**Background**

A robot vacuum sweeps dirt out of corners with a small rotating side brush. The maker of the robot needs a gearmotor to drive that brush, as one complete module that is also sold as a spare. It is a cheap product, made at 200,000 a year. The maker has an assembly line and buys from moulders of plastic and rubber, turning, gear-cutting, stamping, die-casting and sintering shops, and stockists of motors, bearings, fasteners and wiring.

**Goals**

- Turn the brush at about 150 rpm unloaded, and at 110 rpm or more against 30 mN·m. The brush sweeps a 60 mm radius and drags with 0.5 N at its tips.
- Run on a mean of 12 V, drawing no more than 1.5 W at that load.
- Survive a stalled brush until the robot cuts the current.
- Let the user turn the stopped brush by hand to clear hair.
- Run 1,000 hours without service, among hair and dust, in dry or damp room air.

**Constraints**

- Envelope without leads: 70 mm long, 48 mm wide, 54 mm high including the brush coupling. Mass: 65 g at most.
- Mounting: three posts, for 2.5 mm screws with 4.2 mm heads driven from above. From the brush axis, one is 17.5 mm ahead; two are 15 mm behind and 18.2 mm to either side. Their tops lie 18 mm above the coupling's lower end.
- The brush has a hexagonal socket, 5 mm across flats and 7 mm deep, and is held by a central 2 mm tapping screw.
- The robot's socket is a two-way XH type of 2.5 mm pitch, within 60 mm of the motor's terminals.
- Handling loads: 50 N pushing the brush on, 30 N pulling it off, 30 N sideways at the middle of the coupling, and 30 N sideways at the top of the motor's body.

**Design reasoning**

**Finding room between three posts**

The brush needs 30 mN·m, and I allow 5 mN·m for a dry seal and the spindle's bearings. A cheap 12 V brushed can motor of the 500 size gives 5,400 rpm unloaded and 10 mN·m stalled, so 150 rpm asks for a reduction of about 36 to 1.

The tidiest layout puts the motor straight above the spindle, with planetary gears between. But the can is 32 mm across and one post stands 17.5 mm from the spindle axis. That leaves 1.5 mm for a screw head of 2.1 mm radius, so the screw can't be driven. A worm drive with the motor lying down loses on power. At about 45% efficiency, the motor must give 35 / (36 × 0.45) = 2.2 mN·m, which draws about 0.14 A, or 1.7 W, and the limit is 1.5 W. It would also resist being turned by hand.

So the motor stands upright beside the spindle, with spur gears underneath. I set the axes 26 mm apart. The can then clears the two side posts' centres by 5.3 mm, and the module is 63.4 mm long.

Two spur stages of 6 to 1 would need a last wheel of 54 teeth. At module 0.6 its tip radius is 16.8 mm, and with a 1.5 mm wall it covers the end post. Three stages fit: 9 to 27, 10 to 34 and 9 to 32 teeth, together 36.3 to 1. A first stage of 4 to 1 would spare the later ones, but its 36-tooth wheel has a 9.3 mm radius. Inside this case its centre can get only about 16.5 mm from the spindle, and beside the output wheel it needs 19.5 mm.

The output wheel is as large as it can be. Its tips pass the cover's end screw boss by 0.34 mm, and one more tooth would take 0.3 mm of that. The second wheel runs over the output wheel with 0.45 mm between faces, and the first wheel lies under the second. This fits the train under a deck 15 mm above the housing's rim.

**What the teeth carry**

At 90% per mesh, the motor's rated 1.5 mN·m becomes 1.5 × 36.3 × 0.73 − 5 = 35 mN·m at the brush. The motor slows by 15% there, so the brush turns at 127 rpm. Stalled, the spindle gives 259 mN·m.

The first two stages are module 0.5. The last is 0.6 with a 6 mm face, because a stall lands there. Its tooth load is 264 / 9.6 = 27.5 N reckoned at the wheel, and 83 / 2.7 = 31 N at the pinion. With a 4 mm face I estimate 44 to 49 MPa in the nylon pinion's roots, and damp nylon yields at about 45 MPa. That would be no margin, and the teeth take the full load before the robot cuts the current. The 6 mm face brings the worst stress to 49 × 4 / 6 = 33 MPa, and makes the module 2 mm taller. It is still the first thing to test, also with a brush jammed at full speed, when the rotor's momentum adds to the load. The acetal wheel sees about the same stress and yields at 65 MPa.

Materials alternate along the train: brass pinion, acetal first gear, unfilled nylon second gear, acetal output gear. Like never rubs on like, and there is no glass fibre to wear the acetal. The price of nylon is swelling. At 0.7% its 8.5 mm pitch radius grows by 0.06 mm, so that mesh stands 0.06 mm wide, at 11.06 mm. While the nylon is dry, tooth overlap there is thin, about 1.07 by estimate.

The three plastic gears are moulded. The motor pinion is turned from brass bar and hobbed on its bore, then pressed onto the motor's knurled shaft. Both compound gears run directly on hardened 2 mm dowels, with 0.1 mm of play in the bore.

**A spindle that gets pushed, pulled and knocked**

One 4 mm long bush would be the cheapest bearing. With 0.12 mm of clearance over the 3.4 mm between its chamfers, the spindle could lean 2° in it, which moves the wheel's rim 0.36 mm, more than twice its end play at either end. So I hold the output gear at both ends. An 8 mm sintered bush sits in the cover, and a small bush in the gear's back runs on a third dowel inside its hollow hub.

The 30 N side load acts 9.15 mm below the main bush's centre, and the bushes' centres are 6.6 mm apart. The small bush takes 30 × 9.15 / 6.6 = 42 N and the main bush 72 N. The dowel bends at 42 × 1.45 / 0.785 = 78 MPa, which is little for hardened steel. The hexagon's root sees 101 / 11.5 = 9 MPa.

A brush being pushed on loads the small bush's end against the housing. One being pulled off loads the main bush's end, which rests on a shoulder in the cover. Three of the four cover screws surround the spindle, so each takes about 10 N of that pull. I estimate that the seam opens by 0.04 mm, still to be tested.

A hexagon of the socket's own size, 5 mm across and 7 mm long, would seat fully on some brushes and jam or bottom on others. So it is 4.8 mm across at its root and 6.7 mm long. I allow 0.05 mm of error across the hexagon, 0.1 mm along it, and 0.1 mm either way on the socket. At worst that leaves 0.2 − 0.15 = 0.05 mm across and 0.3 − 0.2 = 0.1 mm in depth. In return, the brush can turn about 4° either way on the hexagon, or 9° in all.

The brush stops on the flat end of the journal, 1.1 mm clear of the fixed collar. A conical rubber lip just inside the collar points outward and keeps hair from the bush.

**Two mouldings that centre themselves**

At this volume, housing and cover are ABS mouldings from straight-pull tools. Gear centres matter to a few hundredths of a millimetre, and draft and moulding scatter use that up. So the housing's pin seats, the motor's pilot hole and the cover's seam have small crush ribs. Each rib overlaps its mate by up to 0.03 mm and flattens as the part goes in, which leaves no play. The cover sits 1.4 mm deep inside a stepped rim, so the joint has no straight path for dust.

The three lugs seat on the posts 6 mm above the rim. Pushing a brush on lifts the end lug with 50 × 15 / 32.5 = 23 N, under 5 MPa in its neck. A 30 N knock at the top of the motor's body has a 19.5 mm lever about the deck. The farther of the two motor screws then takes about 25 N, under a 5 mm head.

**Putting it together**

1. Press the pinion onto the motor shaft and the three dowels into the housing.
2. Seat the motor, its 5.8 mm pinion passing through the pilot hole, and drive its two M2.5 screws from inside.
3. With the housing open side up, drop in the second gear, then the first, then the output gear with its small bush. Grease the teeth.
4. Push the seal into the cover and press the main bush in above it. Close the cover with four tapping screws.
5. Solder the two leads to the motor's tags and twist them together. They are about 75 mm long and end in a bought XH plug.

The motor screws sit inside the gearbox, so changing a motor means opening it and unsoldering the leads. For a cheap module that is replaced whole, I accept that. The solder joints stay bare, so the robot must keep water out of that space. Damp room air does no harm there, as the tags stand 19 mm apart and carry pulses of only 14.4 V.

**Against the brief**

- Speed: met by calculation, with 149 rpm free, or about 146 rpm with the spindle's own drag, and about 129 rpm at 30 mN·m, where 110 rpm is asked.
- Power at 12 V: met by calculation. About 0.1 A gives 1.2 W at 30 mN·m, under the limit of 1.5 W.
- Stalled brush: to be tested. On paper the nylon pinion's roots see 33 MPa, and damp nylon yields at about 45 MPa. The stalled motor also turns 12² / 22 = 6.5 W into heat. How long its windings bear that must be worked out and set against the robot's cut-off time, which I have to ask for.
- Turning by hand: to be tested. Motor friction of about 0.6 mN·m through the train, plus drag, is some 35 mN·m, or 0.6 N at the brush tips. The magnets' cogging is not counted.
- 1,000 hours in hair and dust, in dry or damp air: to be tested, motor brushes included.
- Envelope: met, at 63.4 × 43 × 50 mm within 70 × 48 × 54 mm.
- Mass: not yet shown. I estimate 59 g against 65 g, of which the motor is 41 g, so a sample motor has to be weighed.
- Posts: met. The lugs sit 17.5 mm ahead of the brush axis and 15 mm behind it, 18.2 mm to either side, and 18 mm above the coupling's end. Their 4.6 mm wells take the 4.2 mm heads.
- Plug: met, with a two-way XH of 2.5 mm pitch on 75 mm leads, for a socket at most 60 mm away. The model shows it about 70 mm from the tags, so it must be redrawn at the socket's real place.
- Brush socket: met by calculation, if the maker's sockets keep within 0.1 mm of their sizes. The brush has a little play. Its 2 mm screw gets a 1.6 mm pilot hole, 6.5 mm deep.
- Handling loads: to be tested. Stresses in the spindle, dowel, end lug and motor screws are low on paper, but the cover, the dowel's plastic seat and the deck under the motor are not settled.
- Low cost: not costed.

design.py (build123d, millimetres) builds the pieces and their assembly, and ends with product, the parts list, where each made piece names the folder of its shop programs. Its other words: bodies: what moves as one, the first standing still; joins: how the copies of a body hold; joints: a tree, each at 0 in the pose drawn; couples: gears, screws, belts and cables; cables: drawn only; order: each copy with the way it comes from, and how far; show: about six seconds of the product at work; stands: false if it is held, hung or bolted down; mounted: what a wall, door or bench holds; part_of: the larger machine; in_place: wound, tied or threaded where it sits; yearly: how many are made in a year; spec: the ratings, loads, sizes and flows of such a product; drives: what moves each axis; tools: tool points with their payload. Part 1 of 2:

FILE: design.py
"""Side brush gearmotor for a robot vacuum: a 12 V motor turns the brush spindle through three spur stages, 36 to 1."""
from collections import namedtuple
from math import acos, atan2, cos, degrees, dist, pi, radians, sin, tan

from build123d import *


# Case. X runs from the motor to the spindle; heights count from the housing's rim.
SPINDLE_X = 26
MOTOR_END_R = 16.6
SPINDLE_END_R = 14.2
DECK_Z = 15
LOW_DECK_Z = 10
STEP_X = 24.5
NOSE_R = 3.5
NOSE_BOSS_D, NOSE_BOSS_H = 4.6, 0.6
EDGE_R, BLEND_R = 0.5, 0.3
SEAT_PLAY, SEAT_W, SEAT_H, SEAT_ARC = 0.2, 1, 1.8, 120
DRAFT, PIN_DRAFT = 1, 0.5
WALL = 1.5
LIP = 1  # stepped seam
RIB, ROOT_R = 0.9, 0.4
LEAD_IN = 0.3
CRUSH_RIB_D, CRUSH = 0.8, 0.03  # ribs that a pilot flattens as it goes in, so that it sits without play

# Mounting lugs
LUG_D, LUG_HOLE = 6.6, 2.8
LUG_FOOT_Z, LUG_TOP_Z = 6, 11
LUG_WELL_D, LUG_WELL_DEPTH = 4.6, 2
LUG_NECK_L, LUG_NECK_W = 4.5, 6.2
LUG_PAD = 0.1  # the wall under each lug leans the other way for the mould
SIDE_LUG_X, SIDE_LUG_Y, END_LUG_X = 11, 18.2, 43.5
LUGS = [((SIDE_LUG_X, -SIDE_LUG_Y), -90), ((SIDE_LUG_X, SIDE_LUG_Y), 90), ((END_LUG_X, 0), 0)]

# Cover
COVER_T = 1.4
COVER_PLAY = 0.15  # between the crush ribs
NOSE_PILOT_ANGLES, REAR_PILOT_ANGLES = (-80, -25, 25, 80), (95, 155, 205, 265)  # crush ribs in the seam
TAB_X, TAB_W, TAB_SLIT = 19, 5, 0.3
COVER_SCREW_Y, REAR_SCREW_X, NOSE_SCREW_X = 12, -11, 38.6  # three of the screws surround the spindle
NOSE_SCREW = (NOSE_SCREW_X, 0)
COVER_SCREWS = [(TAB_X, -COVER_SCREW_Y), (TAB_X, COVER_SCREW_Y), (REAR_SCREW_X, 0), NOSE_SCREW]
COVER_SCREW_D, COVER_SCREW_L = 2, 8
SCREW_BOSS_D, SCREW_PILOT, SCREW_PILOT_END, SCREW_FLOOR = 4, 1.6, 1.45, 1.2
SCREW_CLEAR, EAR_W = 2.3, 4.2
COLLAR_D, COLLAR_Z, COLLAR_FLOOR, COLLAR_HOLE = 15, -4.2, 1.3, 10
SKIRT_D, SKIRT_H = 21, 0.9  # thickens the cover where a pull on the brush bends it

# Gear train. The last stage is coarser, to bear a stalled brush.
Toothing = namedtuple("Toothing", "teeth module shift")
PINION, FIRST_WHEEL = Toothing(9, 0.5, 0.4), Toothing(27, 0.5, -0.4)
FIRST_PINION, SECOND_WHEEL = Toothing(10, 0.5, 0.4), Toothing(34, 0.5, -0.4)
SECOND_PINION, OUTPUT_WHEEL = Toothing(9, 0.6, 0.4), Toothing(32, 0.6, 0)
PRESSURE_ANGLE = 20
TIP_RELIEF = 0.05  # keeps a land on the pinions' teeth
ROOT_RELIEF = 0.05  # keeps the moulded pinions' round roots clear of their wheels' tips
BACKLASH = 0.1  # in each mesh
NYLON_SWELL = 0.06  # room in the second mesh for its wheel to grow in damp air
END_PLAY = 0.15  # at each end of a gear
PINION_FACE, PINION_BORE, PINION_CHAMFER = 4, 2, 0.2
PINION_FLOOR, PINION_VENT = 0.6, 1  # the motor shaft is pressed home against this floor
FIRST_WHEEL_Z, FIRST_FACE = 5, 2.5  # under the second wheel, which leaves its pin a deep seat above
SECOND_WHEEL_Z, SECOND_FACE = 8.25, 2.2
OUTPUT_WHEEL_Z, OUTPUT_FACE = 1.8, 6
SECOND_FOOT_Z = 1.7
GEAR_RIM, GEAR_WEB, GEAR_HUB_D, GEAR_BORE = 1.4, 1.4, 4.4, 2.1
SECOND_ANGLE = 188  # from the spindle to the second gear
PIN_D, PIN_L, PIN_CHAMFER = 2, 16, 0.2  # ISO 8734
PIN_SEAT_D, PIN_SLIP_D, PIN_END_GAP, PIN_FLOOR = 2.08, 2.02, 0.8, 0.9  # the gap takes the standard's longest pin
PIN_RIB_ANGLES = range(45, 360, 90)  # crush ribs in the housing's pin seats
PIN_BOSS_D, PIN_BUMP_Z = 4, -3.8

# Spindle, bearings and seal
SPINDLE_L = 12
HEX_AF, HEX_L = 4.8, 6.7  # clears the brush's 5 x 7 socket; the brush is screwed against the journal's flat end
BRUSH_PILOT_DEPTH = 6.5  # for the brush's 2 mm tapping screw
JOURNAL_D = 7.88
HUB_D, HUB_TOP_Z, THRUST_D = 6.6, 7.9, 10
PIN_ROOM_D, HUB_CORE_D, HUB_CORE_Z = 3, 1.2, -4
BUSH_BORE, BUSH_D, BUSH_L, BUSH_Z = 8, 12, 4, -1.5
SMALL_BUSH_BORE, SMALL_BUSH_D, SMALL_BUSH_L, SMALL_BUSH_Z = 2.03, 4, 2, 6.1
BUSH_PRESS, BUSH_CHAMFER = 0.08, 0.15
SEAL_D, SEAL_H, SEAL_WALL, SEAL_SEAT_D = 11.2, 1.3, 0.9, 11
SEAL_LIP_D, SEAL_LIP_DROP, SEAL_LIP_ROOT, SEAL_LIP_LAND = 7.5, 1.1, 1.1, 0.8

# Motor. Heights count from its mounting face.
MOTOR_TURN = 30
CAN_D, CAN_H, CAN_CORNER_R = 32, 16.3, 2
MOTOR_L = 19.5
CAP_EDGE_R = 0.6
CAP_BOSS_D, CAP_BOSS_H = 8, 3
CAP_RING_D, CAP_RING_W, CAP_RING_DEPTH, CAP_RING_ARC = 21, 2.5, 0.3, 120
NOTCH_W, NOTCH_DEPTH, NOTCH_SPREAD = 2.6, 2, 33
NOTCH_ANGLES = [middle + side * NOTCH_SPREAD for middle in (90, 270) for side in (-1, 1)]
STAKE_W, STAKE_H, DENT_H = 1.4, 0.6, 0.7
KEY_W, KEY_DEPTH, KEY_H, KEY_ANGLE = 1.5, 1.6, 1.2, -14
RIM_NICK_W, RIM_NICK_H, RIM_NICK_ANGLE = 1.2, 0.5, -153
VENT_W, VENT_L, VENT_ANGLE = 0.7, 2, 19
TAG_R, TAG_ANGLE, TAG_W, TAG_T, TAG_EYE_Z, TAG_EYE_D = 9.5, 45, 2, 0.3, 22, 0.8
TAG_PAD_L, TAG_PAD_W, TAG_PAD_H = 3.6, 3.2, 0.7
SHAFT_D, SHAFT_REAR_Z = 2, 23
SHAFT_FRONT_Z = -10
KNURL_D, KNURL_L = 2.05, 4  # straight knurl under the pinion, drawn plain
CAN_T = 0.8
PILOT_D, PILOT_H, PILOT_PLAY = 6.2, 1.5, 0.15  # 500-size motor face
MOTOR_PILOT_ANGLES = range(30, 360, 60)  # crush ribs round the motor's pilot
MOTOR_SCREW_D, MOTOR_SCREW_PITCH, MOTOR_SCREW_L, MOTOR_SCREW_CLEAR = 2.5, 0.45, 4, 2.8  # M2.5
MOTOR_SCREW_SPAN, CAN_COLLAR_D, CAN_COLLAR_H = 17, 3.8, 2.5  # 500-size motor face
CAP_T, CAP_SPIGOT = 1.6, 1.3
SLEEVE_D, SLEEVE_BORE, SLEEVE_L, FRONT_SLEEVE_Z, REAR_SLEEVE_Z = 4.6, 2.03, 2.5, -0.7, 19
SHAFT_HOLE = 2.5
MAGNET_BORE, MAGNET_Z, MAGNET_H = 24, 2.5, 10.5
STACK_D, STACK_Z, STACK_H = 23.2, 5.3, 5
STACK_HUB_D, POLE_W, POLE_SHOE_T, POLE_GAP = 6, 3.4, 1.3, 2.2
COIL_R0, COIL_R1, COIL_BUILD = 3.2, 9.2, 2
COMMUTATOR_D, COMMUTATOR_CORE_D, COMMUTATOR_Z, COMMUTATOR_H, COMMUTATOR_GAP = 4.4, 3.6, 12.8, 4.8, 0.4
VARISTOR_D, VARISTOR_T = 8.6, 0.8
WASHER_D, WASHER_T, SPACER_D, ROTOR_PLAY = 4.2, 0.3, 3.2, 0.1
BRUSH_Z, BRUSH_SIZE, LEAF_T = 14.8, 2, 0.15

# Harness
LEAD_D, CORE_D, TWIST_R = 1.4, 0.7, 0.9
BEAD_D, BEAD_L, BARE_L, BARE_ANGLE = 1.8, 3.4, 4.2, 20
PLUG_PITCH = 2.5  # JST XH, two ways
PLUG_L, PLUG_W, PLUG_T = 7.5, 5.7, 4.1
PLUG_FLANGE_L, PLUG_FLANGE_W, PLUG_GRIP_H = 0.9, 7.3, 0.7
PLUG_RIB_W, PLUG_RIB_H, PLUG_RIB_SPAN, PLUG_RIB_RAMP = 0.7, 0.8, 3.4, 2
WINDOW_X, WINDOW_L, WINDOW_W, FRONT_NOTCH_L = 5, 2, 1.1, 0.6
CONTACT_L, CONTACT_W, CONTACT_T, CONTACT_X, HEADER_PIN = 5.5, 1.8, 2.6, 1.2, 0.7
LANCE_W, LANCE_H = 0.8, 0.4
PLUG_AT, PLUG_HEADING, PLUG_DIP, PLUG_ROLL = (54.1, -4.4, 6), -10, 28, -14

# Worked out from the sizes above
RIM_Z = SPINDLE_L
CEILING_Z = DECK_Z - WALL
PINION_Z = DECK_Z + SHAFT_FRONT_Z - PINION_FLOOR
GEAR_TOP_Z = SECOND_WHEEL_Z + SECOND_FACE
PIN_TOP_Z = DECK_Z - PIN_FLOOR
PIN_Z = PIN_TOP_Z - PIN_L
PIN_HOLE_Z = PIN_Z - PIN_END_GAP
SHOULDER_Z = HEX_L - SPINDLE_L
HUB_FOOT_Z = BUSH_Z + BUSH_L + END_PLAY
SEAL_Z = COLLAR_Z + COLLAR_FLOOR
STAGES = [(PINION, FIRST_WHEEL), (FIRST_PINION, SECOND_WHEEL), (SECOND_PINION, OUTPUT_WHEEL)]
RATIOS = [wheel.teeth / pinion.teeth for pinion, wheel in STAGES]
STANDING = (Align.CENTER, Align.CENTER, Align.MIN)


def polar(centre, radius, angle):
    return centre[0] + radius * cos(radians(angle)), centre[1] + radius * sin(radians(angle))


def heading(a, b):
    return degrees(atan2(b[1] - a[1], b[0] - a[0]))


def centre_distance(pinion, wheel):
    return pinion.module * ((pinion.teeth + wheel.teeth) / 2 + pinion.shift + wheel.shift)


def apex(a, from_a, b, from_b):
    """The point left of the line a to b, at these distances from its ends."""
    base = dist(a, b)
    return polar(a, from_a, heading(a, b) + degrees(acos((from_a**2 + base**2 - from_b**2) / (2 * from_a * base))))


def meshed(driver_at, driver_turn, driver, at, wheel):
    """The turn of a wheel at which its gaps take its driver's teeth."""
    line = heading(driver_at, at)
    return line + 180 + (180 - (driver_turn - line) * driver.teeth) / wheel.teeth


MOTOR_AT, SPINDLE_AT = (0, 0), (SPINDLE_X, 0)
# Only the last mesh is pushed apart in both senses of rotation, so only its axles stand closer by a gear's play
SECOND_AT = polar(SPINDLE_AT, centre_distance(SECOND_PINION, OUTPUT_WHEEL) - (GEAR_BORE - PIN_D) / 2, SECOND_ANGLE)
FIRST_AT = apex(MOTOR_AT, centre_distance(PINION, FIRST_WHEEL),
                SECOND_AT, centre_distance(FIRST_PINION, SECOND_WHEEL) + NYLON_SWELL)
FIRST_TURN = meshed(MOTOR_AT, 0, PINION, FIRST_AT, FIRST_WHEEL)
SECOND_TURN = meshed(FIRST_AT, FIRST_TURN, FIRST_PINION, SECOND_AT, SECOND_WHEEL)
OUTPUT_TURN = meshed(SECOND_AT, SECOND_TURN, SECOND_PINION, SPINDLE_AT, OUTPUT_WHEEL)
MOTOR_SCREWS = [polar(MOTOR_AT, MOTOR_SCREW_SPAN / 2, MOTOR_TURN + side * 90) for side in (1, -1)]


# Features that several pieces share

def boss(d, root_z, tip_z, at=(0, 0), draft=0, mode=Mode.ADD):
    """A round boss, d across at its tip and wider at its root by the draft."""
    height = abs(tip_z - root_z)
    with Locations(Plane((*at, root_z), x_dir=(1, 0, 0), z_dir=(0, 0, tip_z - root_z))):
        if draft:
            Cone(d / 2 + height * tan(radians(draft)), d / 2, height, align=STANDING, mode=mode)
        else:
            Cylinder(d / 2, height, align=STANDING, mode=mode)


def bore(d, mouth_z, end_z, at=(0, 0), draft=0, lead_in=0):
    """A hole, d across at its end, with a 45 degree lead-in at its mouth."""
    boss(d, mouth_z, end_z, at, draft, Mode.SUBTRACT)
    if lead_in:
        with Locations(Plane((*at, mouth_z), x_dir=(1, 0, 0), z_dir=(0, 0, end_z - mouth_z))):
            Cone(d / 2 + lead_in, d / 2 - lead_in, 2 * lead_in, align=STANDING, mode=Mode.SUBTRACT)


def crush_ribs(centre, pilot_r, angles, root_z, mouth_z):
    """Round ribs in a seat's wall, which grip a pilot of this radius; their ends at the mouth are its lead-in."""
    lead_z = mouth_z + (LEAD_IN if mouth_z < root_z else -LEAD_IN)
    for angle in angles:
        at = polar(centre, pilot_r - CRUSH + CRUSH_RIB_D / 2, angle)
        boss(CRUSH_RIB_D, root_z, lead_z, at)
        boss(CRUSH_RIB_D - 2 * LEAD_IN, lead_z, mouth_z, at, draft=45)


def ring_recess(inner_r, outer_r, mouth_z, floor_z):
    """A ring-shaped pocket with leaning sides and a blended floor."""
    lean = abs(mouth_z - floor_z) * tan(radians(3 * DRAFT))
    with BuildSketch(Plane.XZ) as section:
        Polygon((inner_r, mouth_z), (outer_r, mouth_z), (outer_r - lean, floor_z), (inner_r + lean, floor_z), align=None)
        fillet(section.vertices().group_by(Axis.Y)[0 if floor_z < mouth_z else -1], ROOT_R)
    revolve(section.sketch, Axis.Z, mode=Mode.SUBTRACT)


def edges_at(shape, z):
    return shape.edges().filter_by(Plane.XY).filter_by_position(Axis.Z, z - 0.01, z + 0.01)


def circles_at(shape, at, z):
    """The round edges about one centre, the smallest first."""
    rounds = edges_at(shape, z).filter_by(GeomType.CIRCLE)
    return rounds.filter_by(lambda edge: dist(tuple(edge.arc_center)[:2], at) < 0.01).sort_by(SortBy.RADIUS)


def case_outline(z, inset=0):
    """The case in plan: a round end about each main axis, joined by tangents."""
    lean = degrees(acos((MOTOR_END_R - SPINDLE_END_R) / SPINDLE_X))
    with BuildSketch(Plane.XY.offset(z)) as outline:
        with BuildLine():
            rear = CenterArc(MOTOR_AT, MOTOR_END_R - inset, lean, 360 - 2 * lean)
            front = CenterArc(SPINDLE_AT, SPINDLE_END_R - inset, -lean, 2 * lean)
            Line(rear @ 1, front @ 0)
            Line(front @ 1, rear @ 0)
        make_face()
    return outline.sketch


def lug_outlines(z, eyes=True):
    """The three lugs in plan, or their necks alone."""
    with BuildSketch(Plane.XY.offset(z)) as outlines:
        with Locations(*[Location(at, angle) for at, angle in LUGS]):
            Rectangle(LUG_NECK_L, LUG_NECK_W, align=(Align.MAX, Align.CENTER))
            if eyes:
                Circle(LUG_D / 2)
    return outlines.sketch


def stepped_body(inset=0):
    """The case's skin, or with an inset the room inside it."""
    with BuildPart() as decks:
        extrude(case_outline(0, -WALL), LOW_DECK_Z - inset)
        with BuildSketch(Plane.XY.offset(LOW_DECK_Z - inset)) as high_deck:
            with Locations((STEP_X - inset, 0)):
                Rectangle(2 * CAN_D, 2 * CAN_D, align=(Align.MAX, Align.CENTER))
            if not inset:
                with Locations(SPINDLE_AT):
                    Circle(NOSE_R)
                fillet(high_deck.vertices().sort_by_distance((STEP_X, 0, 0))[:2], 2 * EDGE_R)
        extrude(amount=DECK_Z, taper=DRAFT)
    with BuildPart() as body:
        extrude(case_outline(0, inset), DECK_Z - inset, taper=DRAFT)
        add(decks.part, mode=Mode.INTERSECT)
        fillet(edges_at(body, LOW_DECK_Z - inset).sort_by(Axis.X)[-1], EDGE_R)
        fillet(edges_at(body, DECK_Z - inset), EDGE_R)
    return body.part


def tip_radius(gear):
    return gear.module * (gear.teeth / 2 + 1 + gear.shift) - (TIP_RELIEF if gear.shift > 0 else 0)


def root_radius(gear):
    return gear.module * (gear.teeth / 2 - 1.25 + gear.shift) - (ROOT_RELIEF if gear in (FIRST_PINION, SECOND_PINION) else 0)


def gear_outline(gear, z):
    """Involute teeth; each root is one full round that runs smoothly into both flanks. The first tooth points along X."""
    teeth, module, shift = gear
    alpha, pitch = radians(PRESSURE_ANGLE), 360 / teeth
    base_r, tip_r, root_r = module * teeth / 2 * cos(alpha), tip_radius(gear), root_radius(gear)
    thickness = module * (pi / 2 + 2 * shift * tan(alpha)) - BACKLASH / 2
    half_tooth = thickness / (module * teeth) + tan(alpha) - alpha
    half_gap = pi / teeth - half_tooth
    foot_r = root_r * cos(half_gap) / (1 - sin(half_gap))
    flank_r = max(base_r, foot_r)

    def flank(radius, side, tooth):
        roll = acos(min(base_r / radius, 1))
        half = half_tooth - tan(roll) + roll
        return polar((0, 0), radius, tooth * pitch + side * degrees(half))

    with BuildSketch(Plane.XY.offset(z)) as outline:
        with BuildLine():
            for tooth in range(teeth):
                for side in (-1, 1):
                    ThreePointArc(*[flank(r, side, tooth) for r in (flank_r, (flank_r + tip_r) / 2, tip_r)])
                    if foot_r < flank_r:
                        Line(flank(foot_r, side, tooth), flank(flank_r, side, tooth))
                ThreePointArc(flank(tip_r, -1, tooth), polar((0, 0), tip_r, tooth * pitch), flank(tip_r, 1, tooth))
                ThreePointArc(flank(foot_r, 1, tooth), polar((0, 0), root_r, (tooth + 0.5) * pitch), flank(foot_r, -1, tooth + 1))
        make_face()
    return outline.sketch


def toothed(gear, foot_z, top_z):
    extrude(gear_outline(gear, foot_z), top_z - foot_z, dir=(0, 0, 1))


def plain_ring(outer_d, inner_d, length, edge=0):
    with BuildPart() as ring:
        with BuildSketch():
            Circle(outer_d / 2)
            Circle(inner_d / 2, mode=Mode.SUBTRACT)
        extrude(amount=length)
        if edge:
            chamfer(ring.edges().filter_by(GeomType.CIRCLE), edge)
    return ring.part


def pan_screw(d, length, head_d, head_h, tip_d, tip_l):
    """A pan head screw with a cross recess."""
    with BuildPart() as screw:
        boss(head_d, 0, head_h)
        fillet(edges_at(screw, head_h), head_h / 2)
        for plane in (Plane.XZ, Plane.YZ):
            with BuildSketch(plane):
                Polygon((-0.55 * d, head_h), (0, head_h / 5), (0.55 * d, head_h), align=None)
            extrude(amount=d / 8, both=True, mode=Mode.SUBTRACT)
        with BuildSketch(Plane.XZ):
            Polygon((0, 0), (0, -length), (tip_d / 2, -length), (d / 2, tip_l - length), (d / 2, 0), align=None)
        revolve(axis=Axis.Z)
    return screw.part


# Made pieces

def make_housing():
    with BuildPart() as pads:
        flare = LUG_FOOT_Z * tan(radians(PIN_DRAFT))
        extrude(case_outline(-LUG_FOOT_Z, -LUG_PAD - flare), LUG_FOOT_Z, taper=PIN_DRAFT)
        with BuildPart(mode=Mode.INTERSECT):
            extrude(lug_outlines(-LUG_FOOT_Z, eyes=False), LUG_FOOT_Z, taper=DRAFT)
    with BuildPart() as housing:
        add(stepped_body())
        boss(NOSE_BOSS_D, DECK_Z, DECK_Z + NOSE_BOSS_H, SPINDLE_AT, DRAFT)
        fillet(edges_at(housing, DECK_Z + NOSE_BOSS_H), BLEND_R)

        # Low rim of the motor seat
        with BuildSketch(Plane.XZ.rotated((0, 0, -SEAT_ARC / 2))) as seat:
            with Locations((CAN_D / 2 + SEAT_PLAY, DECK_Z)):
                Trapezoid(SEAT_W, SEAT_H, 90 - DRAFT, align=Align.MIN)
            fillet(seat.vertices().group_by(Axis.Y)[-1], BLEND_R)
        revolve(axis=Axis.Z, revolution_arc=SEAT_ARC)

        # Lugs
        extrude(lug_outlines(LUG_FOOT_Z, eyes=False), LOW_DECK_Z - LUG_FOOT_Z, taper=DRAFT)
        add(pads.part.mirror(Plane.XY))
        for at, _ in LUGS:
            boss(LUG_D - 2 * (LUG_TOP_Z - LUG_FOOT_Z) * tan(radians(DRAFT)), LUG_FOOT_Z, LUG_TOP_Z, at, DRAFT)
            fillet(circles_at(housing, at, LUG_TOP_Z), BLEND_R)
            bore(LUG_WELL_D, LUG_TOP_Z, LUG_TOP_Z - LUG_WELL_DEPTH, at, PIN_DRAFT)
            bore(LUG_HOLE, LUG_FOOT_Z, LUG_TOP_Z, at, lead_in=LEAD_IN)

        # Gear room and stepped seam; the notches for the cover's tabs pass the lip only, so the seam stays shut
        add(stepped_body(WALL), mode=Mode.SUBTRACT)
        extrude(case_outline(0, LIP), COVER_T, taper=DRAFT, mode=Mode.SUBTRACT)
        with BuildSketch():
            with Locations((TAB_X, 0)):
                Rectangle(TAB_W + 2 * COVER_PLAY, 2 * MOTOR_END_R)
            add(case_outline(0, LIP + COVER_PLAY / 2), mode=Mode.SUBTRACT)
        extrude(amount=COVER_T + TAB_SLIT, taper=DRAFT, mode=Mode.SUBTRACT)

        # Notch under the end lug for the cover's ear
        with BuildSketch():
            with Locations(NOSE_SCREW):
                Rectangle(EAR_W, EAR_W + 2 * COVER_PLAY)
        extrude(amount=COVER_T, taper=DRAFT, mode=Mode.SUBTRACT)

        # Crush ribs in the seam centre the cover's bush under the spindle's pin
        crush_ribs(SPINDLE_AT, SPINDLE_END_R - LIP - COVER_PLAY, NOSE_PILOT_ANGLES, COVER_T, 0)
        crush_ribs(MOTOR_AT, MOTOR_END_R - LIP - COVER_PLAY, REAR_PILOT_ANGLES, COVER_T, 0)

        # Bosses for the cover screws, the rear one tied to the wall by a rib
        with BuildSketch(Plane.YZ.offset(REAR_SCREW_X)):
            with Locations((0, (CEILING_Z + COVER_T + WALL) / 2)):
                Trapezoid(RIB, CEILING_Z - COVER_T - WALL, 90 + PIN_DRAFT)
        extrude(amount=LIP - MOTOR_END_R - REAR_SCREW_X)
        for at in COVER_SCREWS:
            root_z = (LOW_DECK_Z if at == NOSE_SCREW else DECK_Z) - SCREW_FLOOR
            boss(SCREW_BOSS_D, root_z, COVER_T, at, PIN_DRAFT)
            bore(SCREW_PILOT_END, COVER_T, root_z, at, PIN_DRAFT, LEAD_IN)

        # Bosses for the gear pins; each lead-in runs across the seat's crush ribs
        for at, gear_top in ((FIRST_AT, GEAR_TOP_Z), (SECOND_AT, GEAR_TOP_Z), (SPINDLE_AT, SMALL_BUSH_Z + SMALL_BUSH_L)):
            boss(PIN_BOSS_D, CEILING_Z, gear_top + END_PLAY, at, DRAFT)
            bore(PIN_SEAT_D, gear_top + END_PLAY, PIN_TOP_Z, at)
            crush_ribs(at, PIN_D / 2, PIN_RIB_ANGLES, PIN_TOP_Z, gear_top + END_PLAY)
            bore(PIN_D - 2 * LEAD_IN, gear_top + END_PLAY, gear_top + END_PLAY + 2 * LEAD_IN, at, draft=45)
        fillet(circles_at(housing, FIRST_AT, CEILING_Z) + circles_at(housing, SECOND_AT, CEILING_Z), ROOT_R)

        # Motor face
        bore(PILOT_D + PILOT_PLAY, DECK_Z, CEILING_Z, lead_in=LEAD_IN)
        crush_ribs(MOTOR_AT, PILOT_D / 2, MOTOR_PILOT_ANGLES, CEILING_Z, DECK_Z - LEAD_IN)
        for at in MOTOR_SCREWS:
            bore(MOTOR_SCREW_CLEAR, CEILING_Z, DECK_Z, at)
    return housing.part


def make_cover():
    with BuildPart() as cover:
        with BuildSketch() as plan:
            add(case_outline(0))
            with Locations((TAB_X, 0)):
                Rectangle(TAB_W, 2 * MOTOR_END_R, mode=Mode.INTERSECT)
            add(case_outline(0, LIP + COVER_PLAY))
            corners = plan.vertices().filter_by_position(Axis.X, TAB_X - TAB_W, TAB_X + TAB_W)
            fillet(corners.sort_by(lambda corner: abs(corner.Y))[:4], BLEND_R)
            with Locations(NOSE_SCREW):
                Circle(EAR_W / 2)
        extrude(amount=COVER_T, taper=DRAFT)

        # Collar: the bush stops on a shoulder and shuts the seal in above the floor
        boss(COLLAR_D, 0, COLLAR_Z, SPINDLE_AT, DRAFT)
        with Locations((*SPINDLE_AT, -SKIRT_H)):
            Cone(COLLAR_D / 2, SKIRT_D / 2, SKIRT_H, align=STANDING)
        bore(BUSH_D - BUSH_PRESS, COVER_T, BUSH_Z, SPINDLE_AT, lead_in=LEAD_IN)
        bore(SEAL_SEAT_D, BUSH_Z, SEAL_Z, SPINDLE_AT, DRAFT, BUSH_CHAMFER)
        bore(COLLAR_HOLE, SEAL_Z, COLLAR_Z, SPINDLE_AT, DRAFT)

        # Seats that hold the pins' lower ends and carry the gears
        for at, gear_foot in ((FIRST_AT, FIRST_WHEEL_Z), (SECOND_AT, SECOND_FOOT_Z)):
            boss(PIN_BOSS_D, COVER_T, gear_foot - END_PLAY, at, DRAFT)
            boss(PIN_BOSS_D, 0, PIN_BUMP_Z, at, DRAFT)
            bore(PIN_SLIP_D, gear_foot - END_PLAY, PIN_HOLE_Z, at, PIN_DRAFT, LEAD_IN)
        fillet(circles_at(cover, FIRST_AT, COVER_T) + circles_at(cover, FIRST_AT, 0), ROOT_R)
        fillet(edges_at(cover, PIN_BUMP_Z), EDGE_R)

        # Screw holes
        for at in COVER_SCREWS:
            bore(SCREW_CLEAR, 0, COVER_T, at)
    return cover.part


def make_pinion():
    with BuildPart() as pinion:
        boss(2 * tip_radius(PINION), 0, PINION_FACE)
        chamfer(pinion.edges().filter_by(GeomType.CIRCLE), PINION_CHAMFER)
        extrude(gear_outline(PINION, 0), PINION_FACE, dir=(0, 0, 1), mode=Mode.INTERSECT)
        bore(PINION_BORE, PINION_FACE, PINION_FLOOR, lead_in=PINION_CHAMFER)
        bore(PINION_VENT, PINION_FLOOR, 0)
    return pinion.part


def make_first_gear():
    wheel_top = FIRST_WHEEL_Z + FIRST_FACE
    with BuildPart() as gear:
        toothed(FIRST_WHEEL, FIRST_WHEEL_Z, wheel_top)
        toothed(FIRST_PINION, wheel_top, GEAR_TOP_Z)
        ring_recess(GEAR_HUB_D / 2, root_radius(FIRST_WHEEL) - GEAR_RIM, FIRST_WHEEL_Z, wheel_top - GEAR_WEB)
        bore(GEAR_BORE, GEAR_TOP_Z, FIRST_WHEEL_Z, lead_in=LEAD_IN)
    return gear.part


def make_second_gear():
    with BuildPart() as gear:
        toothed(SECOND_WHEEL, SECOND_WHEEL_Z, GEAR_TOP_Z)
        toothed(SECOND_PINION, SECOND_FOOT_Z, SECOND_WHEEL_Z)
        ring_recess(GEAR_HUB_D / 2, root_radius(SECOND_WHEEL) - GEAR_RIM, GEAR_TOP_Z, SECOND_WHEEL_Z + GEAR_WEB)
        bore(GEAR_BORE, GEAR_TOP_Z, SECOND_FOOT_Z, lead_in=LEAD_IN)
    return gear.part


def make_output_gear():
    wheel_top, web_z = OUTPUT_WHEEL_Z + OUTPUT_FACE, OUTPUT_WHEEL_Z + (OUTPUT_FACE - GEAR_WEB) / 2
    rim_r = root_radius(OUTPUT_WHEEL) - GEAR_RIM
    with BuildPart() as gear:
        # Hexagon for the brush
        boss(HEX_AF + 3 * LEAD_IN, SHOULDER_Z, -SPINDLE_L)
        chamfer(edges_at(gear, -SPINDLE_L), 2 * LEAD_IN)
        with BuildSketch(Plane.XY.offset(SHOULDER_Z)):
            RegularPolygon(HEX_AF / 2, 6, major_radius=False)
        extrude(amount=-HEX_L, taper=PIN_DRAFT, mode=Mode.INTERSECT)

        # Journal: its end stands out of the collar as the brush's shoulder, and its chamfer opens the seal's lip
        boss(JOURNAL_D, HUB_FOOT_Z, SHOULDER_Z)
        chamfer(circles_at(gear, (0, 0), SHOULDER_Z), LEAD_IN)

        # Wheel, cored to a middle web, and its hub
        with BuildPart():
            toothed(OUTPUT_WHEEL, OUTPUT_WHEEL_Z, wheel_top)
            ring_recess(HUB_D / 2, rim_r, wheel_top, web_z + GEAR_WEB)
            ring_recess(THRUST_D / 2, rim_r, OUTPUT_WHEEL_Z, web_z)
            bore(THRUST_D + GEAR_RIM, OUTPUT_WHEEL_Z, HUB_FOOT_Z)
        boss(HUB_D, wheel_top, HUB_TOP_Z)

        # Seat of the small bush, room for the fixed pin with a floor that shuts it in, pilot for the brush's screw
        bore(SMALL_BUSH_D - BUSH_PRESS, HUB_TOP_Z, SMALL_BUSH_Z, lead_in=LEAD_IN)
        bore(PIN_ROOM_D, SMALL_BUSH_Z, PIN_HOLE_Z, draft=PIN_DRAFT)
        bore(HUB_CORE_D, PIN_HOLE_Z, HUB_CORE_Z, draft=PIN_DRAFT)
        bore(SCREW_PILOT, -SPINDLE_L, BRUSH_PILOT_DEPTH - SPINDLE_L, draft=PIN_DRAFT, lead_in=LEAD_IN)
    return gear.part


def make_dust_seal():
    """A ring with a thin conical lip, which points toward the dust and is free to flex in the collar's hole."""
    outer_r, inner_r, lip_r = SEAL_D / 2, SEAL_D / 2 - SEAL_WALL, SEAL_LIP_D / 2
    with BuildPart() as seal:
        with BuildSketch(Plane.XZ):
            Polygon((lip_r, -SEAL_LIP_DROP), (lip_r + SEAL_LIP_LAND, -SEAL_LIP_DROP), (COLLAR_HOLE / 2, 0), (outer_r, 0),
                    (outer_r, SEAL_H), (inner_r, SEAL_H), (inner_r, SEAL_LIP_ROOT), align=None)
        revolve(axis=Axis.Z)
    return seal.part


# Bought standard parts

def sintered_bush(outer_d, inner_d, length):
    with BuildPart() as bush:
        boss(outer_d, 0, length)
        chamfer(bush.edges().filter_by(GeomType.CIRCLE), BUSH_CHAMFER)
        bore(inner_d, length, 0)
        chamfer(bush.edges().filter_by(GeomType.CIRCLE).group_by(SortBy.RADIUS)[0], LEAD_IN)
    return bush.part


def make_main_bush():
    return sintered_bush(BUSH_D, BUSH_BORE, BUSH_L)


def make_small_bush():
    return sintered_bush(SMALL_BUSH_D, SMALL_BUSH_BORE, SMALL_BUSH_L)


def make_gear_pin():
    with BuildPart() as pin:
        boss(PIN_D, 0, PIN_L)
        chamfer(pin.edges().filter_by(GeomType.CIRCLE), PIN_CHAMFER)
    return pin.part


def make_motor_screw():
    return pan_screw(MOTOR_SCREW_D, MOTOR_SCREW_L, head_d=5, head_h=2.1, tip_d=1.9, tip_l=0.3)  # ISO 7045


def make_cover_screw():
    return pan_screw(COVER_SCREW_D, COVER_SCREW_L, head_d=3.8, head_h=1.66, tip_d=0.4, tip_l=1.6)


# The parts of the bought motor

def make_motor_can():
    with BuildPart() as can:
        boss(CAN_D, 0, CAN_H)
        fillet(edges_at(can, 0), CAN_CORNER_R)
        offset(amount=-CAN_T, openings=can.faces().sort_by(Axis.Z)[-1])

        # Pilot boss and tapped collars
        boss(PILOT_D, 0, -PILOT_H)
        chamfer(edges_at(can, -PILOT_H), LEAD_IN)
        bore(SLEEVE_D, CAN_T, FRONT_SLEEVE_Z)
        bore(SHAFT_HOLE, 0, -PILOT_H)
        for side in (1, -1):
            boss(CAN_COLLAR_D, CAN_T, CAN_COLLAR_H, (0, side * MOTOR_SCREW_SPAN / 2))
            bore(MOTOR_SCREW_D, 0, CAN_COLLAR_H, (0, side * MOTOR_SCREW_SPAN / 2))

        # Tongues staked into the cap's notches, the staking tool's dents under them, and a nick in the rim
        with BuildSketch(Plane.XY.offset(CAN_H)):
            with Locations(*[Location(polar((0, 0), CAN_D / 2, a), a) for a in NOTCH_ANGLES]):
                Rectangle(2 * STAKE_W, STAKE_W)
            Circle(CAN_D / 2, mode=Mode.INTERSECT)
        extrude(amount=STAKE_H)
        with BuildSketch(Plane.XY.offset(CAN_H)):
            with PolarLocations(CAN_D / 2, 1, RIM_NICK_ANGLE):
                Rectangle(3 * CAN_T, RIM_NICK_W)
        extrude(amount=-RIM_NICK_H, mode=Mode.SUBTRACT)
        with BuildSketch(Plane.XY.offset(CAN_H - DENT_H)):
            with Locations(*[Location(polar((0, 0), CAN_D / 2, a), a) for a in NOTCH_ANGLES]):
                Rectangle(CAN_T, STAKE_W)
        extrude(amount=DENT_H + STAKE_H, mode=Mode.SUBTRACT)
    return can.part


def make_end_cap():
    spigot_d = CAN_D - 2 * CAN_T
    with BuildPart() as cap:
        boss(CAN_D, CAN_H, MOTOR_L)
        fillet(edges_at(cap, MOTOR_L), CAP_EDGE_R)
        boss(CAP_BOSS_D, MOTOR_L, MOTOR_L + CAP_BOSS_H)
        fillet(edges_at(cap, MOTOR_L + CAP_BOSS_H), CAP_EDGE_R)
        bore(SHAFT_HOLE, MOTOR_L + CAP_BOSS_H, CAN_H)

        # Two shallow curved recesses between the terminals
        with BuildSketch(Plane.XY.offset(MOTOR_L)):
            for side in (90, 270):
                with BuildLine(mode=Mode.PRIVATE):
                    middle = CenterArc((0, 0), (CAP_RING_D - CAP_RING_W) / 2, TAG_ANGLE + side - CAP_RING_ARC / 2, CAP_RING_ARC)
                SlotArc(middle.edge(), CAP_RING_W)
        extrude(amount=-CAP_RING_DEPTH, mode=Mode.SUBTRACT)

        # Spigot, brush room and sleeve seat
        boss(spigot_d, CAN_H, CAN_H - CAP_SPIGOT)
        bore(spigot_d - 2 * NOTCH_DEPTH, CAN_H - CAP_SPIGOT, MOTOR_L - CAP_T)
        bore(SLEEVE_D, MOTOR_L - CAP_T, REAR_SLEEVE_Z + SLEEVE_L)

        # Four staking notches, two keys and two vents
        with BuildSketch(Plane.XY.offset(CAN_H)):
            with Locations(*[Location(polar((0, 0), CAN_D / 2, a), a) for a in NOTCH_ANGLES]):
                Rectangle(2 * NOTCH_DEPTH, NOTCH_W)
        extrude(amount=MOTOR_L - CAN_H, mode=Mode.SUBTRACT)
        with BuildSketch(Plane.XY.offset(MOTOR_L)):
            with PolarLocations(CAN_D / 2, 2, KEY_ANGLE):
                Rectangle(2 * KEY_DEPTH, KEY_W)
        extrude(amount=-KEY_H, mode=Mode.SUBTRACT)
        with BuildSketch(Plane.XY.offset(MOTOR_L)):
            with PolarLocations(CAP_BOSS_D / 2 + 0.6 * VENT_W, 2, VENT_ANGLE):
                SlotOverall(VENT_L, VENT_W, rotation=90)
        extrude(amount=-CAP_T, mode=Mode.SUBTRACT)

        # Pads with the slots of the terminals
        with BuildSketch(Plane.XY.offset(MOTOR_L - CAP_RING_DEPTH)):
            with PolarLocations(TAG_R, 2, TAG_ANGLE):
                RectangleRounded(TAG_PAD_L, TAG_PAD_W, CAP_EDGE_R)
        extrude(amount=CAP_RING_DEPTH + TAG_PAD_H)
        with BuildSketch(Plane.XY.offset(MOTOR_L - CAP_T)):
            with PolarLocations(TAG_R, 2, TAG_ANGLE):
                Rectangle(TAG_W, TAG_T)
        extrude(amount=CAP_T + TAG_PAD_H, mode=Mode.SUBTRACT)
    return cap.part


def make_terminal():
    with BuildPart() as terminal:
        with BuildSketch(Plane.XZ):
            with Locations((0, TAG_EYE_Z)):
                Rectangle(TAG_W, TAG_EYE_Z - BRUSH_Z, align=(Align.CENTER, Align.MAX))
                Circle(TAG_W / 2)
                Circle(TAG_EYE_D / 2, mode=Mode.SUBTRACT)
        extrude(amount=TAG_T / 2, both=True)
    return terminal.part


def make_brush_leaf():
    back = COMMUTATOR_D / 2 + BRUSH_SIZE
    path = [(TAG_R + TAG_W / 2, TAG_T / 2), (TAG_R - TAG_W / 2, TAG_T / 2), (BRUSH_SIZE, back), (-BRUSH_SIZE / 2, back)]
    with BuildPart() as leaf:
        with BuildSketch():
            Polygon(*path[::-1], *[(x, y + LEAF_T) for x, y in path], align=None)
        extrude(amount=BRUSH_SIZE, dir=(0, 0, 1))
    return leaf.part


def make_carbon_brush():
    with BuildPart() as brush:
        with BuildSketch():
            Rectangle(BRUSH_SIZE, COMMUTATOR_D / 2 + BRUSH_SIZE, align=(Align.CENTER, Align.MIN))
            Circle(COMMUTATOR_D / 2, mode=Mode.SUBTRACT)
        extrude(amount=BRUSH_SIZE)
    return brush.part


def make_magnet_ring():
    return plain_ring(CAN_D - 2 * CAN_T, MAGNET_BORE, MAGNET_H)


def make_motor_sleeve():
    return plain_ring(SLEEVE_D, SLEEVE_BORE, SLEEVE_L, BUSH_CHAMFER)


def make_motor_shaft():
    with BuildPart() as shaft:
        boss(SHAFT_D, SHAFT_FRONT_Z, SHAFT_REAR_Z)
        boss(KNURL_D, SHAFT_FRONT_Z, SHAFT_FRONT_Z + KNURL_L)
        chamfer(edges_at(shaft, SHAFT_FRONT_Z) + edges_at(shaft, SHAFT_REAR_Z), LEAD_IN)
    return shaft.part


def make_rotor_stack():
    with BuildPart() as stack:
        with BuildSketch():
            Circle(STACK_D / 2)
            Circle(STACK_D / 2 - POLE_SHOE_T, mode=Mode.SUBTRACT)
            with PolarLocations(STACK_D / 2, 3, 60):
                Rectangle(4 * POLE_SHOE_T, POLE_GAP, mode=Mode.SUBTRACT)
            with PolarLocations(0, 3):
                Rectangle((STACK_D - POLE_SHOE_T) / 2, POLE_W, align=(Align.MIN, Align.CENTER))
            Circle(STACK_HUB_D / 2)
            Circle(SHAFT_D / 2, mode=Mode.SUBTRACT)
        extrude(amount=STACK_H)
    return stack.part


def make_rotor_coil():
    with BuildPart() as coil:
        with BuildSketch(Plane.YZ.offset(COIL_R0)):
            RectangleRounded(POLE_W + 2 * COIL_BUILD, STACK_H + 2 * COIL_BUILD, COIL_BUILD)
            Rectangle(POLE_W, STACK_H, mode=Mode.SUBTRACT)
        extrude(amount=COIL_R1 - COIL_R0)
    return coil.part


def make_commutator_core():
    return plain_ring(COMMUTATOR_CORE_D, SHAFT_D, REAR_SLEEVE_Z - ROTOR_PLAY - WASHER_T - STACK_Z - STACK_H)


def make_commutator_segment():
    with BuildPart() as segment:
        with BuildSketch(Plane.XZ):
            with Locations((COMMUTATOR_CORE_D / 2, 0)):
                Rectangle((COMMUTATOR_D - COMMUTATOR_CORE_D) / 2, COMMUTATOR_H, align=Align.MIN)
        revolve(axis=Axis.Z, revolution_arc=120 - degrees(2 * COMMUTATOR_GAP / COMMUTATOR_CORE_D))
    return segment.part


def make_varistor_ring():
    return plain_ring(VARISTOR_D, COMMUTATOR_D, VARISTOR_T)


def make_rotor_spacer():
    return plain_ring(SPACER_D, SHAFT_D, STACK_Z - FRONT_SLEEVE_Z - SLEEVE_L - ROTOR_PLAY - WASHER_T)


def make_thrust_washer():
    return plain_ring(WASHER_D, SHAFT_D, WASHER_T)


# The parts of the bought harness

def make_lead_end():
    """A lead's tinned end with its bead of solder; it passes through a terminal's eye along Y."""
    with BuildPart() as end:
        aslant = Plane.XY.rotated((0, 0, BARE_ANGLE))
        with BuildSketch(aslant):
            with Locations((0, BEAD_L / 4)):
                Ellipse(BEAD_D / 2, BEAD_L / 2)
            Rectangle(CORE_D, BARE_L, align=(Align.CENTER, Align.MIN))
            split(bisect_by=Plane.YZ)
        revolve(axis=Axis((0, 0, 0), aslant.y_dir))
        with BuildSketch(Plane.XZ):
            Circle(BEAD_D)
            Circle(TAG_EYE_D / 2, mode=Mode.SUBTRACT)
        extrude(amount=TAG_T / 2, both=True, mode=Mode.SUBTRACT)
    return end.part


def make_plug_shell():
    """The leads enter at X = 0; the two ways lie side by side along Y."""
    with BuildPart() as shell:
        with BuildSketch(Plane.YZ):
            Rectangle(PLUG_W, PLUG_T)
        extrude(amount=PLUG_L)
        with BuildSketch(Plane.YZ):
            with Locations((0, PLUG_GRIP_H / 2)):
                RectangleRounded(PLUG_FLANGE_W, PLUG_T + PLUG_GRIP_H, BLEND_R)
        extrude(amount=PLUG_FLANGE_L)

        # Guide ribs
        with BuildSketch(*[Plane.XZ.offset(side * PLUG_RIB_SPAN / 2) for side in (1, -1)]):
            with Locations((0, -PLUG_T / 2)):
                Polygon((0, 0), (0, -PLUG_RIB_H), (PLUG_L - PLUG_RIB_RAMP, -PLUG_RIB_H), (PLUG_L, 0), align=None)
        extrude(amount=PLUG_RIB_W / 2, both=True)

        # Ways for the contacts and for the header's pins
        for width, height, depth in ((CONTACT_W, CONTACT_T, CONTACT_X + CONTACT_L), (HEADER_PIN, HEADER_PIN, PLUG_L)):
            with BuildSketch(Plane.YZ):
                with GridLocations(PLUG_PITCH, 0, 2, 1):
                    Rectangle(width, height)
            extrude(amount=depth, mode=Mode.SUBTRACT)

        # Windows for the contacts' lances, and notches in the front edge
        with BuildSketch(Plane.XY.offset(PLUG_T / 2)):
            for x, length in ((WINDOW_X, WINDOW_L), (PLUG_L, 2 * FRONT_NOTCH_L)):
                with Locations((x, PLUG_PITCH / 2), (x, -PLUG_PITCH / 2)):
                    Rectangle(length, WINDOW_W)
        extrude(amount=(CONTACT_T - PLUG_T) / 2, mode=Mode.SUBTRACT)
    return shell.part


def make_plug_contact():
    with BuildPart() as contact:
        with BuildSketch(Plane.YZ):
            Rectangle(CONTACT_W, CONTACT_T)
        extrude(amount=CONTACT_L)
        with BuildSketch(Plane.XZ):
            with Locations((WINDOW_X - CONTACT_X, CONTACT_T / 2)):
                Polygon((0, 0), (WINDOW_L / 2, 0), (WINDOW_L / 2, LANCE_H), align=None)
        extrude(amount=LANCE_W / 2, both=True)
        with BuildSketch(Plane.YZ.offset(CONTACT_L)):
            Rectangle(HEADER_PIN, HEADER_PIN)
        extrude(amount=-CONTACT_L / 2, mode=Mode.SUBTRACT)
    return contact.part


# Places

def in_case(at, z=0, turn=0):
    return Location((*at, RIM_Z + z), (0, 0, turn))


def in_motor(z=0, turn=0):
    return in_case(MOTOR_AT, DECK_Z + z, MOTOR_TURN + turn)


FLIPPED = Rot(180, 0, 0)
TERMINALS = [in_motor(0, TAG_ANGLE + turn) * Pos(TAG_R, 0, 0) for turn in (0, 180)]
LEAD_ENDS = [place * Location((0, 0, TAG_EYE_Z), (0, 0, turn)) for place, turn in zip(TERMINALS, (180, 0))]
PLUG = Pos(PLUG_AT) * Rot(0, 0, PLUG_HEADING) * Rot(0, PLUG_DIP, 0) * Rot(PLUG_ROLL, 0, 0)
CONTACTS = [PLUG * Pos(CONTACT_X, side * PLUG_PITCH / 2, 0) for side in (-1, 1)]

# Each lead crosses the cap alone; then both twist round one line, given with the twist reached at each point.
RED_WAY = [(13.2, 5.9, 48.7), (16.9, 2.5, 47.8), (20.4, 0.2, 46), (22.3, -2, 43.4)]
BLACK_WAY = [(7.8, -7.4, 49), (13, -6.1, 48.4), (16.9, -6.5, 46.6), (20.2, -6.8, 43.8)]
PAIR_WAY = [((24.3, -5.5, 40.5), 5), ((27.6, -5.9, 37), 55), ((31, -6, 33.1), 125), ((34.1, -6, 29.3), 210),
            ((37.3, -5.9, 25.6), 305), ((40, -5.7, 22.9), 395), ((42.7, -5.1, 19.8), 490), ((45.2, -4.6, 16.1), 590),
            ((47.5, -4.4, 12.5), 690), ((50.3, -4.3, 9.2), 785)]


def lead_way(lead_end, free_way, phase, contact):
    """A lead from its motor terminal to its plug contact."""
    start, end = Plane(lead_end * Rot(0, 0, BARE_ANGLE)), Plane(contact)
    line = [Vector(point) for point, _ in PAIR_WAY] + [Vector(PLUG_AT)]
    points = [start.origin + start.y_dir * BARE_L, *map(Vector, free_way)]
    for k, (_, twist) in enumerate(PAIR_WAY):
        along = (line[k + 1] - line[max(k - 1, 0)]).normalized()
        aside = Vector(0, 0, 1).cross(along).normalized().rotate(Axis((0, 0, 0), along), twist + phase)
        points.append(line[k] + aside * TWIST_R)
    points.append(end.origin - end.x_dir * CONTACT_X)
    ways = [start.y_dir, *[(b - a).normalized() for a, b in zip(points, points[2:])], end.x_dir, end.x_dir]
    return [["frame", list(point), list(way)] for point, way in zip([*points, end.origin], ways)]

if __name__ == "__main__":
    pin, motor_screw, cover_screw = make_gear_pin(), make_motor_screw(), make_cover_screw()
    terminal, brush_leaf, carbon_brush = make_terminal(), make_brush_leaf(), make_carbon_brush()
    sleeve, washer, coil, segment = make_motor_sleeve(), make_thrust_washer(), make_rotor_coil(), make_commutator_segment()
    lead_end, contact = make_lead_end(), make_plug_contact()
    front_washer_z, rear_washer_z = FRONT_SLEEVE_Z + SLEEVE_L + ROTOR_PLAY, REAR_SLEEVE_Z - ROTOR_PLAY - WASHER_T
    assembly = Compound(children=[
        in_case(MOTOR_AT) * make_housing(),  # Housing-1
        in_case(MOTOR_AT) * make_cover(),  # Cover-1
        in_case(MOTOR_AT, PINION_Z) * make_pinion(),  # Pinion-1
        in_case(FIRST_AT, 0, FIRST_TURN) * make_first_gear(),  # First gear-1
        in_case(SECOND_AT, 0, SECOND_TURN) * make_second_gear(),  # Second gear-1
        in_case(SPINDLE_AT, 0, OUTPUT_TURN) * make_output_gear(),  # Output gear-1
        in_case(SPINDLE_AT, BUSH_Z) * make_main_bush(),  # Main bush-1
        in_case(SPINDLE_AT, SMALL_BUSH_Z) * make_small_bush(),  # Small bush-1
        in_case(SPINDLE_AT, SEAL_Z) * make_dust_seal(),  # Dust seal-1
        *[in_case(at, PIN_Z) * pin for at in (FIRST_AT, SECOND_AT, SPINDLE_AT)],  # Gear pin
        *[in_case(at, CEILING_Z) * FLIPPED * motor_screw for at in MOTOR_SCREWS],  # Motor screw
        *[in_case(at) * FLIPPED * cover_screw for at in COVER_SCREWS],  # Cover screw
        in_motor() * make_motor_can(),  # Motor can-1
        in_motor() * make_end_cap(),  # End cap-1
        in_motor(MAGNET_Z) * make_magnet_ring(),  # Magnet ring-1
        *[in_motor(z) * sleeve for z in (FRONT_SLEEVE_Z, REAR_SLEEVE_Z)],  # Motor sleeve
        *[place * terminal for place in TERMINALS],  # Terminal
        *[in_motor(BRUSH_Z, TAG_ANGLE + turn) * brush_leaf for turn in (0, 180)],  # Brush leaf
        *[in_motor(BRUSH_Z, TAG_ANGLE + turn) * carbon_brush for turn in (0, 180)],  # Carbon brush
        in_motor() * make_motor_shaft(),  # Motor shaft-1
        in_motor(STACK_Z) * make_rotor_stack(),  # Rotor stack-1
        *[in_motor(STACK_Z + STACK_H / 2, turn) * coil for turn in (0, 120, 240)],  # Rotor coil
        in_motor(STACK_Z + STACK_H) * make_commutator_core(),  # Commutator core-1
        *[in_motor(COMMUTATOR_Z, turn) * segment for turn in (0, 120, 240)],  # Commutator segment
        in_motor(COMMUTATOR_Z) * make_varistor_ring(),  # Varistor ring-1
        in_motor(front_washer_z + WASHER_T) * make_rotor_spacer(),  # Rotor spacer-1
        *[in_motor(z) * washer for z in (front_washer_z, rear_washer_z)],  # Thrust washer
        *[place * lead_end for place in LEAD_ENDS],  # Lead end
        PLUG * make_plug_shell(),  # Plug shell-1
        *[place * contact for place in CONTACTS],  # Plug contact
    ])


def copies(name, count):
    return [f"{name}-{k + 1}" for k in range(count)]


def hinge(name, body, at, z):
    return {"name": name, "type": "hinge", "on": "frame", "moves": body, "at": [*at, RIM_Z + z], "axis": [0, 0, 1]}


MOTOR = "DC motor, 500 size, 12 V 1.5 W, 5400 rpm, 22 ohm, knurled shaft"
HARNESS = "two-wire harness 24 AWG with JST XH plug, 2 A"
BUSH = "self-lubricating sintered bronze bush"
STATOR = ["Motor can-1", "End cap-1", "Magnet ring-1", *copies("Motor sleeve", 2), *copies("Terminal", 2),
          *copies("Brush leaf", 2), *copies("Carbon brush", 2)]
ROTOR = ["Motor shaft-1", "Rotor stack-1", *copies("Rotor coil", 3), "Commutator core-1", *copies("Commutator segment", 3),
         "Varistor ring-1", "Rotor spacer-1", *copies("Thrust washer", 2)]
ABOVE, BELOW = [0, 0, 1], [0, 0, -1]
MOTOR_RPM, MOTOR_RATED, MOTOR_STALL, MESH_EFFICIENCY = 5400, 0.0015, 0.01, 0.9  # torques in N m
RATIO = RATIOS[0] * RATIOS[1] * RATIOS[2]
SEAL_DRAG = 0.005  # N m, allowed for a dry lip and the spindle's bushes
RATED, PEAK = (round(torque * RATIO * MESH_EFFICIENCY**3 - SEAL_DRAG, 3) for torque in (MOTOR_RATED, MOTOR_STALL))

product = {
    "name": "Side brush gearmotor for a robot vacuum",
    "yearly": 200000,
    "part_of": "robot vacuum",
    "stands": False,
    "mounted": ["Housing-1"],
    "pieces": {
        "Housing": {"folder": "housing", "material": "ABS", "finish": "#101012 plastic"},
        "Cover": {"folder": "cover", "material": "ABS", "finish": "#101012 plastic"},
        "Pinion": {"folder": "pinion", "material": "brass C360", "finish": "brass"},
        "First gear": {"folder": "first_gear", "material": "acetal (POM)", "finish": "white plastic"},
        "Second gear": {"folder": "second_gear", "material": "PA6", "finish": "#e6dfc6 plastic"},
        "Output gear": {"folder": "output_gear", "material": "acetal (POM)", "finish": "white plastic"},
        "Dust seal": {"folder": "dust_seal", "material": "rubber NBR", "finish": "black rubber"},
        "Main bush": {"bought": f"{BUSH} {BUSH_BORE} x {BUSH_D} x {BUSH_L}", "material": "sintered bronze", "finish": "bronze"},
        "Small bush": {"bought": f"{BUSH} {PIN_D} x {SMALL_BUSH_D} x {SMALL_BUSH_L}", "material": "sintered bronze", "finish": "bronze"},
        "Gear pin": {"bought": f"hardened and ground dowel pin ISO 8734, {PIN_D} x {PIN_L}",
                     "material": "bearing steel 100Cr6", "finish": "steel"},
        # The motor screws are bought with a nylon locking patch, which is not drawn
        "Motor screw": {"bought": f"ISO7045 M{MOTOR_SCREW_D}x{MOTOR_SCREW_L}"},
        "Cover screw": {"bought": f"TAPPING {COVER_SCREW_D}x{COVER_SCREW_L}"},
        "Motor can": {"bought": MOTOR, "material": "steel DC01", "finish": "zinc steel", "grams": 14.5, "threads": [
            {"male": False, "d": MOTOR_SCREW_D, "pitch": MOTOR_SCREW_PITCH, "from": [0, y, 0], "to": [0, y, CAN_COLLAR_H]}
            for y in (MOTOR_SCREW_SPAN / 2, -MOTOR_SCREW_SPAN / 2)]},
        "End cap": {"bought": MOTOR, "material": "PA6", "finish": "#c9bf94 plastic", "grams": 2.2},
        "Magnet ring": {"bought": MOTOR, "material": "bonded ferrite", "finish": "dark grey plastic", "grams": 10.6},
        "Motor sleeve": {"bought": MOTOR, "material": "sintered bronze", "finish": "bronze", "grams": 0.22},
        "Terminal": {"bought": MOTOR, "material": "brass C260", "finish": "zinc steel", "grams": 0.04},
        "Brush leaf": {"bought": MOTOR, "material": "phosphor bronze", "finish": "bronze", "grams": 0.03},
        "Carbon brush": {"bought": MOTOR, "material": "copper graphite", "finish": "blackened steel", "grams": 0.03},
        "Motor shaft": {"bought": MOTOR, "material": "stainless steel 420", "finish": "stainless steel", "grams": 0.7},
        "Rotor stack": {"bought": MOTOR, "material": "electrical steel", "finish": "steel", "grams": 7},
        "Rotor coil": {"bought": MOTOR, "material": "copper", "finish": "copper", "grams": 1.6},
        "Commutator core": {"bought": MOTOR, "material": "PBT-GF30", "finish": "white plastic", "grams": 0.09},
        "Commutator segment": {"bought": MOTOR, "material": "copper", "finish": "copper", "grams": 0.07},
        "Varistor ring": {"bought": MOTOR, "material": "ceramic", "finish": "dark grey plastic", "grams": 0.17},
